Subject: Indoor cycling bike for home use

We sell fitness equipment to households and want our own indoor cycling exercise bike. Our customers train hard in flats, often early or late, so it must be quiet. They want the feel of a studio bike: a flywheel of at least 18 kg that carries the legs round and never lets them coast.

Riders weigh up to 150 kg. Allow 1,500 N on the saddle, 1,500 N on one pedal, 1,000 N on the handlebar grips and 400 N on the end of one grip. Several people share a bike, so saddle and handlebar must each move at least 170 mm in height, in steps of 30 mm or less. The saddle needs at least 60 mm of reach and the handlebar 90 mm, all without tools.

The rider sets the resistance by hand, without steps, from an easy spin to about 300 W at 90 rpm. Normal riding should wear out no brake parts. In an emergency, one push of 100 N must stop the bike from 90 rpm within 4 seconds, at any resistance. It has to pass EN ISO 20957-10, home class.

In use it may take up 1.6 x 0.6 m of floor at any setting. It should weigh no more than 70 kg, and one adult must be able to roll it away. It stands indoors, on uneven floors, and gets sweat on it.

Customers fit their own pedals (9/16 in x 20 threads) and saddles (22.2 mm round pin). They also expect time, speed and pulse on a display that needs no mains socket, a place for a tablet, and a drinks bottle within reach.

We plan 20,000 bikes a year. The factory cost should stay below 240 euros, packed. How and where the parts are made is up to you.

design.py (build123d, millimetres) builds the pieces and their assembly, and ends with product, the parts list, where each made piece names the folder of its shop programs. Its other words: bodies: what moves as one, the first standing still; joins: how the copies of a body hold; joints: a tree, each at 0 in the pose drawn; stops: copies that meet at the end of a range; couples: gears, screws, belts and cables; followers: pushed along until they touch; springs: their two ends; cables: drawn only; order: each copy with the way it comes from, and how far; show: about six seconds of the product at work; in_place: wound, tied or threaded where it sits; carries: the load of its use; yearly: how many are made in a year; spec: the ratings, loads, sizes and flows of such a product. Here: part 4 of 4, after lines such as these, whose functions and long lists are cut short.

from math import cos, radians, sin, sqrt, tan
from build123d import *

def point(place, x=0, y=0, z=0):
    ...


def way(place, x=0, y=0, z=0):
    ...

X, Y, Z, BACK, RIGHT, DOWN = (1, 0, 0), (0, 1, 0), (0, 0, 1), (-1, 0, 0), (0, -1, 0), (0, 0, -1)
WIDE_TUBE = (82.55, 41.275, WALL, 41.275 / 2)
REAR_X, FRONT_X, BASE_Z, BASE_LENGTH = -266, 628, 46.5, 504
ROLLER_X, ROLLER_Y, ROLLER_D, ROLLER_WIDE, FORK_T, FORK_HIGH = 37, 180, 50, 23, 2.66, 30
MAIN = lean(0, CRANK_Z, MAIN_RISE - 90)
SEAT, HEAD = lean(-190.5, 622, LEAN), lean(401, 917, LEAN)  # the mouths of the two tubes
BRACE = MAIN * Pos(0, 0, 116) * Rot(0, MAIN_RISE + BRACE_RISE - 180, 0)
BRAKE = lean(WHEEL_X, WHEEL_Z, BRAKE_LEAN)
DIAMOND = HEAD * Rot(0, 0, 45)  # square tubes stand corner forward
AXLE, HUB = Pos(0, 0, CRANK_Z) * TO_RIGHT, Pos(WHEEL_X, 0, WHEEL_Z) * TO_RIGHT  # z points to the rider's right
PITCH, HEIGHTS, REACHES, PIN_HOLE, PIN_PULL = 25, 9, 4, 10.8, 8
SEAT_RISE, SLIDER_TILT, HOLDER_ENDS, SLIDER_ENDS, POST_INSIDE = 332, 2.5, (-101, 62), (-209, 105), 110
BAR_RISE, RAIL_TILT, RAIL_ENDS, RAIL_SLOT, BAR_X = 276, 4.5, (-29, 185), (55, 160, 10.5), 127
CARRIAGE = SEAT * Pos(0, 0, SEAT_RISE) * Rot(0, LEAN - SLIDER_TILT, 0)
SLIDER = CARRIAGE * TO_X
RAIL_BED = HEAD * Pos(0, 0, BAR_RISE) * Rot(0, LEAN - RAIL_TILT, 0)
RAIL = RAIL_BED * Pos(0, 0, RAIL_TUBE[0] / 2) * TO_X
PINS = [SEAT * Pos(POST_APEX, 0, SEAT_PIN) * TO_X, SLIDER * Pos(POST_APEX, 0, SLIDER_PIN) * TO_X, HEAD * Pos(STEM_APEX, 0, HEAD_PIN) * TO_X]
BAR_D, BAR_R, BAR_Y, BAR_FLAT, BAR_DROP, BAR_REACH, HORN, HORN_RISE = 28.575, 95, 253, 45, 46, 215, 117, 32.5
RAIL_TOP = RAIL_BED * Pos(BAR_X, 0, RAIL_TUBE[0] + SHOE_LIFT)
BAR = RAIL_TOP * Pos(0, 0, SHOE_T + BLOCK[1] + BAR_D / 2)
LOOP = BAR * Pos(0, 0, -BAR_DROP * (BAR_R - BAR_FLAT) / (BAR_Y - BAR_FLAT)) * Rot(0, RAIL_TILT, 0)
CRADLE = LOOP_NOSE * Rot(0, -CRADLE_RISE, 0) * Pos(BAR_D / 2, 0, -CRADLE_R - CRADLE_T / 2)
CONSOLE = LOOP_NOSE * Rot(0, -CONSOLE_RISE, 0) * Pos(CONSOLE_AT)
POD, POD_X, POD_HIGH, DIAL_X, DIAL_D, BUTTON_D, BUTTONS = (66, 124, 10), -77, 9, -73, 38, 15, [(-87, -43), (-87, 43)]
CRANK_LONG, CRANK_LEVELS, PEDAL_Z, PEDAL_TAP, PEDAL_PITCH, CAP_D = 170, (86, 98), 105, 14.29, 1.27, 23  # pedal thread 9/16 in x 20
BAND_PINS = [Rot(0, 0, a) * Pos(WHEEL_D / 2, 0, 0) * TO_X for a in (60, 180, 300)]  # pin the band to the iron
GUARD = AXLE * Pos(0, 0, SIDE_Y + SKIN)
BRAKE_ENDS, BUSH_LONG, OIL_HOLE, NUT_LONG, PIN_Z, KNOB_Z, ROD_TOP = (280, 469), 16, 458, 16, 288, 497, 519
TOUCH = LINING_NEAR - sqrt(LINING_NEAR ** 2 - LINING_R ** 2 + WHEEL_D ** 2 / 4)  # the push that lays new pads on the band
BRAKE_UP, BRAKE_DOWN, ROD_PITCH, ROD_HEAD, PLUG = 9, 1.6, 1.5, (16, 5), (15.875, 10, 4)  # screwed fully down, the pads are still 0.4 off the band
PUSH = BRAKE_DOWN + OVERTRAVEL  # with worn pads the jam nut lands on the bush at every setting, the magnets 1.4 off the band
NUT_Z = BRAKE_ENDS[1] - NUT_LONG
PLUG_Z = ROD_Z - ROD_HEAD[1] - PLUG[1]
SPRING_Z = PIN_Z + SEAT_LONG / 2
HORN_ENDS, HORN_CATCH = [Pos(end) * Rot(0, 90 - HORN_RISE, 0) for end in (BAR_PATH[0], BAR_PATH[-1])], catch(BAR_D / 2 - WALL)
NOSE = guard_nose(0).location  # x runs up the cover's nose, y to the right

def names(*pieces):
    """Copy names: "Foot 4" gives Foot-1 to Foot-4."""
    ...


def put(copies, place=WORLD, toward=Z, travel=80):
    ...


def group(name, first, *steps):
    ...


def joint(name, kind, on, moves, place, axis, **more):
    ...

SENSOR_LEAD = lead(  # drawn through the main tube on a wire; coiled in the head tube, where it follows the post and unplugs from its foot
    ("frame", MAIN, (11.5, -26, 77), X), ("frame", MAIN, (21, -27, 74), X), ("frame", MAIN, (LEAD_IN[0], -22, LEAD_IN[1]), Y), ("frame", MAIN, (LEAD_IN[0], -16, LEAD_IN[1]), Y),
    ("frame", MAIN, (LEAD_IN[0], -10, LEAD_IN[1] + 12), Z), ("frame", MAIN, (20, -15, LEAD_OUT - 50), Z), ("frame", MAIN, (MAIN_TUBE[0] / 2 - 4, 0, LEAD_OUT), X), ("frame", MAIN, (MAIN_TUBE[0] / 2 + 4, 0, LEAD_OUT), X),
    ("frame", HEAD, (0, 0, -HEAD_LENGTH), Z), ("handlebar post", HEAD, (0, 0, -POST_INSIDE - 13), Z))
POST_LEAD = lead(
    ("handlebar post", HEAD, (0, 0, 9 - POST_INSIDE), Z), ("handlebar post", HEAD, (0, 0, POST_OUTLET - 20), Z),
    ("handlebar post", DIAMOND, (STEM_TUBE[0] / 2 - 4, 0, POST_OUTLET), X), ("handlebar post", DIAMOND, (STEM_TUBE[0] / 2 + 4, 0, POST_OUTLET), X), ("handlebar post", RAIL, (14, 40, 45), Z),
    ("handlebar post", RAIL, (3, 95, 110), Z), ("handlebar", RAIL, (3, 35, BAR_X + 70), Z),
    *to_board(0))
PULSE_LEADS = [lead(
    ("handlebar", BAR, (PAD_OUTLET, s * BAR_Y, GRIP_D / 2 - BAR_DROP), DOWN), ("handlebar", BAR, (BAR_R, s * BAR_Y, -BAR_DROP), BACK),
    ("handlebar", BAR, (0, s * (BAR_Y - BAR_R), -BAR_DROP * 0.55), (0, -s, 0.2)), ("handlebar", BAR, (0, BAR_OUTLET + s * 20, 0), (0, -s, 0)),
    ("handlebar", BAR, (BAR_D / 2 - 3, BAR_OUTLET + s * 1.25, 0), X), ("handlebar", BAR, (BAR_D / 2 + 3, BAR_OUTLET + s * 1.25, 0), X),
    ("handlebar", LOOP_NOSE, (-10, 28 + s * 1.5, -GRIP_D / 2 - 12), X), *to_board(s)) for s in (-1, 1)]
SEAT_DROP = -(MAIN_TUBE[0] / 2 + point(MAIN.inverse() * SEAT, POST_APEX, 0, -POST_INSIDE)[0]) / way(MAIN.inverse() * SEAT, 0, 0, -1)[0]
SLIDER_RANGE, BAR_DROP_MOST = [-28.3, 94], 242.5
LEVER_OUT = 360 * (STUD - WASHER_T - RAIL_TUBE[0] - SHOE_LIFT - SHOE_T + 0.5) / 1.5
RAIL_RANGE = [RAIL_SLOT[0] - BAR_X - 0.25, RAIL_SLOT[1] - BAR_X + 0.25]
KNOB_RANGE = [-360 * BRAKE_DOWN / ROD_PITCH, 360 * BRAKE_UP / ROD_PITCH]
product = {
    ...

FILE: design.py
    "joints": [
        joint("crank", "hinge", "frame", "cranks", AXLE, DOWN),
        joint("flywheel", "hinge", "frame", "flywheel", HUB, DOWN),  # its shaft also slides in the plates, where the eye bolts set the belt's tension
        joint("right pedal", "hinge", "cranks", "right pedal", AXLE * Pos(0, -CRANK_LONG, PEDAL_Z), DOWN, holds_by="hand"),  # the pedals swing freely, and the feet hold them
        joint("left pedal", "hinge", "cranks", "left pedal", AXLE * Pos(0, CRANK_LONG, -PEDAL_Z), DOWN, holds_by="hand"),
        *(joint(f"{side} wheel", "hinge", "frame", f"{side} wheel", Pos(FRONT_X + WIDE_TUBE[0] / 2 + ROLLER_X, s * ROLLER_Y, BASE_Z), Y) for side, s in (("right", -1), ("left", 1))),
        joint("emergency stop", "slide", "frame", "brake nut", BRAKE * Pos(0, 0, NUT_Z), DOWN, range=[0, TOUCH]),  # ends with new pads on the band; longer by as much as the knob is screwed up, and as the pads wear
        joint("resistance", "screw", "brake nut", "brake knob", BRAKE * Pos(0, 0, NUT_Z), Z, pitch=ROD_PITCH, range=KNOB_RANGE),
        joint("magnets", "slide", "frame", "magnets", BRAKE * Pos(0, 0, PIN_Z), Z, range=[-PUSH, BRAKE_UP]),
        # each knob is unscrewed a turn before it is pulled; its own spring returns the pin, and screwing it home takes out the post's play
        *(joint(name, "slide", on, name, place, Z, range=[0, PIN_PULL], holds_by=[f"Pin knob-{k + 1}", f"Pin body-{k + 1}"])
          for k, (name, on, place) in enumerate(zip(("seat pin", "slider pin", "head pin"), ("frame", "seat post", "frame"), PINS))),
        joint("seat height", "slide", "frame", "seat post", SEAT, Z, range=[-SEAT_DROP, POST_INSIDE + 15], comes_out=True, after={"seat pin": PIN_PULL}, holds_by=["Pin knob-1", "Seat post-1"]),
        joint("seat reach", "slide", "seat post", "saddle", SLIDER, Z, range=SLIDER_RANGE, after={"slider pin": PIN_PULL}, holds_by=["Pin knob-2", "Slider-1"]),
        joint("bar height", "slide", "frame", "handlebar post", HEAD, Z, range=[-BAR_DROP_MOST, POST_INSIDE + 10], comes_out=True, after={"head pin": PIN_PULL},
              holds_by=["Pin knob-3", "Handlebar post-1"]),
        joint("bar reach", "slide", "handlebar post", "handlebar", RAIL_TOP, X, range=RAIL_RANGE, after={"lever": 90}, holds_by=["Clamp washer-1", "Handlebar rail-1"]),
        joint("lever", "screw", "handlebar", "lever", RAIL_BED * Pos(BAR_X, 0, 0), DOWN, pitch=1.5, range=[0, LEVER_OUT], comes_out=True),
        joint("dial", "turn-slide", "handlebar", "dial", CONSOLE * Pos(DIAL_X, 0), DOWN, range=[0, 0.5], holds_by=["Encoder shaft-1", "Encoder body-1"]),
        *(joint(f"{side} button", "slide", "handlebar", f"{side} button", CONSOLE * Pos(at), DOWN, range=[0, 0.25], holds_by=[f"Switch plunger-{k + 1}", f"Switch body-{k + 1}"])
          for k, (side, at) in enumerate(zip(("right", "left"), BUTTONS))),
    ],
    "stops": [{"joint": name, "at": at, "between": pair} for name, at, pair in [
        ("emergency stop", 0, ["Brake nut-1", "Brake bush-1"]), ("emergency stop", TOUCH, ["Brake pad-1", "Brake band-1"]),
        ("resistance", KNOB_RANGE[0], ["Jam nut-1", "Stop sleeve-1"]), ("resistance", KNOB_RANGE[1], ["Brake rod-1", "Brake nut-1"]),
        ("seat height", -SEAT_DROP, ["Seat post-1", "Main tube-1"]), ("seat reach", SLIDER_RANGE[0], ["Saddle stem-1", "Slider sleeve-2"]),
        ("seat reach", SLIDER_RANGE[1], ["Stop screw-1", "Slider sleeve-1"]),
        ("bar height", -BAR_DROP_MOST, ["Clamp lever-1", "Pin knob-3"]), *(("bar reach", at, ["Clamp lever-1", "Handlebar rail-1"]) for at in RAIL_RANGE)]],
    "couples": [{"follows": "flywheel", "drive": "crank", "between": ["Hub-1", "Pulley-1"], "belt": "Belt-1"}],
    "followers": [{"joint": "magnets", "between": ["Slide plug-1", "Brake rod-1"], "toward": 1}],
    "springs": [{"copy": "Brake spring-1", "from": ["frame", point(BRAKE, z=SPRING_Z)], "to": ["magnets", point(BRAKE, z=PLUG_Z)]}],
    "cables": [SENSOR_LEAD, POST_LEAD, *PULSE_LEADS],  # the last three have in-line plugs under the console
    "order": [
        group("frame", "Main tube-1", put("Crank shell-1", AXLE), put("Brake tube-1", BRAKE, Z, 220), put("Brake bush-1", BRAKE), put("Head tube-1", HEAD, X), put("Brace-1", BRACE), put("Seat tube-1", SEAT, BACK),
              put("Oval boss-1", SEAT, X), put("Corner boss-1", HEAD, X), put("Rear bracket-1", toward=DOWN), put("Bottom rail-1", toward=X, travel=200),
              put("Right fork leg-1", AXLE), put("Left fork leg-1", toward=Y), put("Front bracket-1", toward=X), put("Axle plate-1", toward=BACK), put("Axle plate-2", toward=BACK),
              put("Tension ear-1", AXLE), put("Tension ear-2", toward=Y)),
        {"put": ["@frame"]}, put("Outlet grommet-1", MAIN, X, 15), put("Grommet-1", AXLE),
        group("rear base", "Rear stabiliser-1", put(["Bolt sleeve-1", "Bolt sleeve-2"]), put(["Rivet nut-1", "Rivet nut-2"], toward=DOWN), put(["Foot-1", "Foot-2"], toward=DOWN),
              put("Stabiliser cap-1", AXLE), put("Stabiliser cap-2", toward=Y)),
        put("@rear base", toward=BACK, travel=120),
        group("front base", "Front stabiliser-1", put(names("Wheel fork 2"), toward=X), put(["Bolt sleeve-3", "Bolt sleeve-4"]),
              put(["Rivet nut-3", "Rivet nut-4"], toward=DOWN), put(["Foot-3", "Foot-4"], toward=DOWN),
              put("Stabiliser cap-3", AXLE), put("Stabiliser cap-4", toward=Y), put(names("Transport wheel 2"), toward=X),
              put("Wheel bolt-1", toward=Y), put("Wheel bolt-2", AXLE), put("Wheel nut-1", AXLE), put("Wheel nut-2", toward=Y)),
        put("@front base", toward=X, travel=120),
        put(names("Carriage bolt 4"), toward=DOWN), put(names("Washer M8 4"), travel=30), put(names("Dome nut M8 4"), travel=30),

        group("brake rod", "Brake rod-1", put("Brake nut-1", BRAKE, Z, 110)), put("@brake rod", BRAKE, DOWN, 240),
        group("magnet slide", "Brake slide-1", put("Slide plug-1", BRAKE), put("Brake spring-1", BRAKE, DOWN, 190), put("Spring seat-1", BRAKE, DOWN)),
        put("@magnet slide", BRAKE, DOWN, 165), put("Spring pin-1", BRAKE, X, 30),  # while a drift in the slide's open foot holds the seat up
        group("carrier", "Magnet carrier-1", put("Carrier lug-1", BRAKE), put(names("North magnet 3", "South magnet 2", "Brake pad 2"), BRAKE, DOWN)),
        put("@carrier", BRAKE, DOWN, 20),  # hangs on a drift through the slide's left hole until it is clamped

        put(["Crank bearing outer-1", "Crank bearing inner-1"], AXLE), put("Inner cover-1", AXLE, travel=20), put("Speed sensor-1", AXLE), put(names("Frame screw 3"), AXLE),
        group("axle", "Crank axle-1", put("Spider-1", toward=Y, travel=150), put("Pulley-1", toward=Y, travel=160), put(names("Pulley bolt 4"), AXLE),
              put(names("Pulley nut 4"), toward=Y), put("Sensor magnet-1", toward=Y), put("Short crank spacer-1", toward=Y, travel=150)),
        put("@axle", AXLE, travel=170),  # a tube through the shell's open left end backs the right bearing's inner ring
        put("Long crank spacer-1", toward=Y, travel=120), put(["Crank bearing outer-2", "Crank bearing inner-2"], toward=Y),  # pressed on both rings at once, with the axle's end backed
        put("Short crank spacer-2", toward=Y), put("Axle nut-1", toward=Y), put("Bearing cover-1", toward=Y), put(names("Bearing cover screw 2"), toward=Y),

        group("wheel", "Flywheel-1", put("Brake band-1", AXLE), *(put(f"Band pin-{k + 1}", HUB * place) for k, place in enumerate(BAND_PINS)),
              put("Hub-1", AXLE), put(["Hub bearing outer-2", "Hub bearing inner-2"], toward=Y), put("Inner hub spacer-1", AXLE),
              put(["Hub bearing outer-1", "Hub bearing inner-1"], AXLE)),
        {"put": ["@wheel"], "path": [[0, 4, 0], [500, 0, 0]]},
        {"put": ["Belt-1"], "in_place": "wound"},  # endless; looped over both pulleys before the shaft goes in
        group("left spacer", "Left hub spacer-1", put("Hub cover-1", toward=Y)),
        put("@left spacer", toward=BACK), put("Right hub spacer-1", toward=Z, travel=45), put(names("Inner washer 2"), toward=BACK),
        put("Tension nut-1", AXLE), put("Tension nut-2", toward=Y),
        put(names("Eye bolt 2"), toward=BACK), put("Wheel shaft-1", toward=Y, travel=170),
        put("Washer M12-1", AXLE), put("Washer M12-2", toward=Y), put("Dome nut M12-1", AXLE), put("Dome nut M12-2", toward=Y),
        put("Carrier lock washer-1", AXLE), put("Carrier screw-1", AXLE),  # the belt is tensioned by now; clamped while the rod is pushed down and both pads lie on the band
        *({"put": [f"{side} brake cover-1"], "path": [[0, s * 21, 0], way(BRAKE, -70), [0, s * 80, 0]]} for side, s in (("Right", -1), ("Left", 1))),
        put(names("Brake cover screw 2", "Slide screw"), toward=Y),
        put("Stop sleeve-1", BRAKE), put("Jam nut-1", BRAKE), put("Knob nut-1", BRAKE), put("Brake knob-1", BRAKE), put("Knob lock nut-1", BRAKE), put("Knob cap-1", BRAKE),
        put("Outer cover-1", AXLE), put(names("Cover screw 4"), toward=Y), put(names("Nose wave washer 2"), AXLE), put(names("Nose screw 2"), AXLE),
        put("Nose cover-1", HEAD, Z, 120), put(names("Nose cover screw 2"), GUARD * NOSE, Z, 30),
        put("Right head cover-1", AXLE), put("Left head cover-1", toward=Y), put("Head cover screw-1", AXLE), put(["Head cover screw-2", "Head joint screw-1"], toward=Y),
        put("Right crank-1", AXLE), put("Left crank-1", toward=Y), put("Crank nut-1", AXLE), put("Crank nut-2", toward=Y), put("Crank cap-1", AXLE), put("Crank cap-2", toward=Y),
        put(["Right spindle-1", "Right pedal-1"], AXLE), put(["Left spindle-1", "Left pedal-1"], toward=Y),

        put("Seat sleeve-1", SEAT, Z, 130), put("Seat sleeve-2", SEAT, Z, 130),
        group("seat post", "Seat post-1", put("Slider holder-1", SEAT), put("Slider boss-1", SLIDER, X), put("Slider sleeve-1", SLIDER, DOWN), put("Slider sleeve-2", SLIDER)),
        put("@seat post", SEAT, Z, 140), put(["Pin body-1", "Pin knob-1"], SEAT, X),
        group("slider", "Slider-1", put("Saddle stem-1", SLIDER), put("Slider cap-1", SLIDER, DOWN)),
        put("@slider", SLIDER, Z, 300), put("Stop screw-1", SLIDER, X), put(["Pin body-2", "Pin knob-2"], SLIDER, X), put(["Saddle-1", "Saddle clamp-1"], CARRIAGE),
        put("Saddle bolt-1", toward=Y), put("Saddle nut-1", AXLE),
        put("Head sleeve-1", HEAD, Z, 130), put("Head sleeve-2", HEAD, Z, 130),
        group("handlebar post", "Handlebar post-1", put("Handlebar rail-1", RAIL_BED), put("Grommet-2", DIAMOND, X, 15),
              put("Rail cap-1", RAIL, DOWN), put("Rail cap-2", RAIL), put("Post cap-1", HEAD, DOWN), put("Lead plug-1", HEAD, DOWN)),
        put("@handlebar post", HEAD, Z, 130), put(["Pin body-3", "Pin knob-3"], HEAD, X),
        group("handlebar", "Handlebar block-1", put("Handlebar shoe-1", BAR, DOWN), put("Handlebar-1", BAR), put("Handlebar strap-1", BAR), put("Handlebar loop-1", LOOP, X),
              put("Bottle cradle-1", CRADLE, X), put("Bottle stop-1", CRADLE, DOWN), put("Console plate-1", CONSOLE, X), put("Cradle stay-1", CRADLE, X),
              {"put": ["Grip-1"], "in_place": "poured"},
              put(names("Bar plug 2"), BAR * Rot(0, -HORN_RISE, 0), X), put(names("Pulse pad 2"), BAR), put(names("Pad screw 2"), BAR, DOWN), put("Bar grommet-1", BAR, X, 15)),
        put("@handlebar", BAR), put("Clamp washer-1", BAR, DOWN), put("Clamp lever-1", BAR, DOWN),
        group("board", "Board-1", put(["Encoder body-1", "Encoder shaft-1"], CONSOLE), put(["Switch body-1", "Switch plunger-1"], CONSOLE), put(["Switch body-2", "Switch plunger-2"], CONSOLE),
              put("Cell holder-1", CONSOLE, DOWN), put(names("Processor", "Pulse module"), CONSOLE, DOWN), put("Display-1", CONSOLE), put(names("Button 2"), CONSOLE)),  # the holder's pins are soldered and trimmed before the glass covers them
        group("back shell", "Console back-1", put(names("Insert 4", "Lid insert 2", "Lead bush"), CONSOLE, DOWN)),
        group("console", "Console front-1", put("Window-1", CONSOLE), put("Tablet ledge-1", CONSOLE), put("@board", CONSOLE, DOWN), put(names("Board screw 6"), CONSOLE, DOWN),
              put("Dial-1", CONSOLE), put("@back shell", CONSOLE, DOWN), put(names("Shell screw 4"), CONSOLE, DOWN), put(names("Cell 2"), CONSOLE, DOWN),
              put("Battery lid-1", CONSOLE, DOWN), put(names("Lid screw 2"), CONSOLE, DOWN)),
        put("@console", CONSOLE), put(names("Console screw 4"), CONSOLE, DOWN, 60), put("Bottle-1", CRADLE, X, 160),
    ],
    "show": [
        {"move": {"crank": 720, "right pedal": -720, "left pedal": -720}, "seconds": 3, "steady": True},
        {"move": {"resistance": -360, "crank": 1080, "right pedal": -1080, "left pedal": -1080}, "seconds": 2, "steady": True},
        {"move": {"seat pin": PIN_PULL, "head pin": PIN_PULL}, "seconds": 0.3},
        {"move": {"seat height": -4 * PITCH, "bar height": -4 * PITCH}, "seconds": 1},
        {"move": {"seat pin": 0, "head pin": 0}, "seconds": 0.3},
    ],
    "carries": [{"on": ["Saddle-1"], "newtons": 1500}],
    "spec": {"size": [1255, 540, 1415], "grams": 62000, "volts": 3, "ip": 20, "mates": [["Right crank-1", "9/16-20"], ["Left crank-1", "9/16-20"]],
             "work": [{"drive": "resistance", "by": "hand", "out": "magnets", "travel": BRAKE_UP + BRAKE_DOWN}],
             "loads": [{"on": "Right pedal-1", "newtons": 1500, "way": DOWN}, {"on": "Handlebar-1", "newtons": 1000, "way": DOWN},
                       {"on": "Handlebar-1", "newtons": 400, "way": DOWN, "at": point(BAR * HORN_ENDS[0], z=-20)}, {"on": "Knob cap-1", "newtons": 300, "way": way(BRAKE, *DOWN)}]},
}
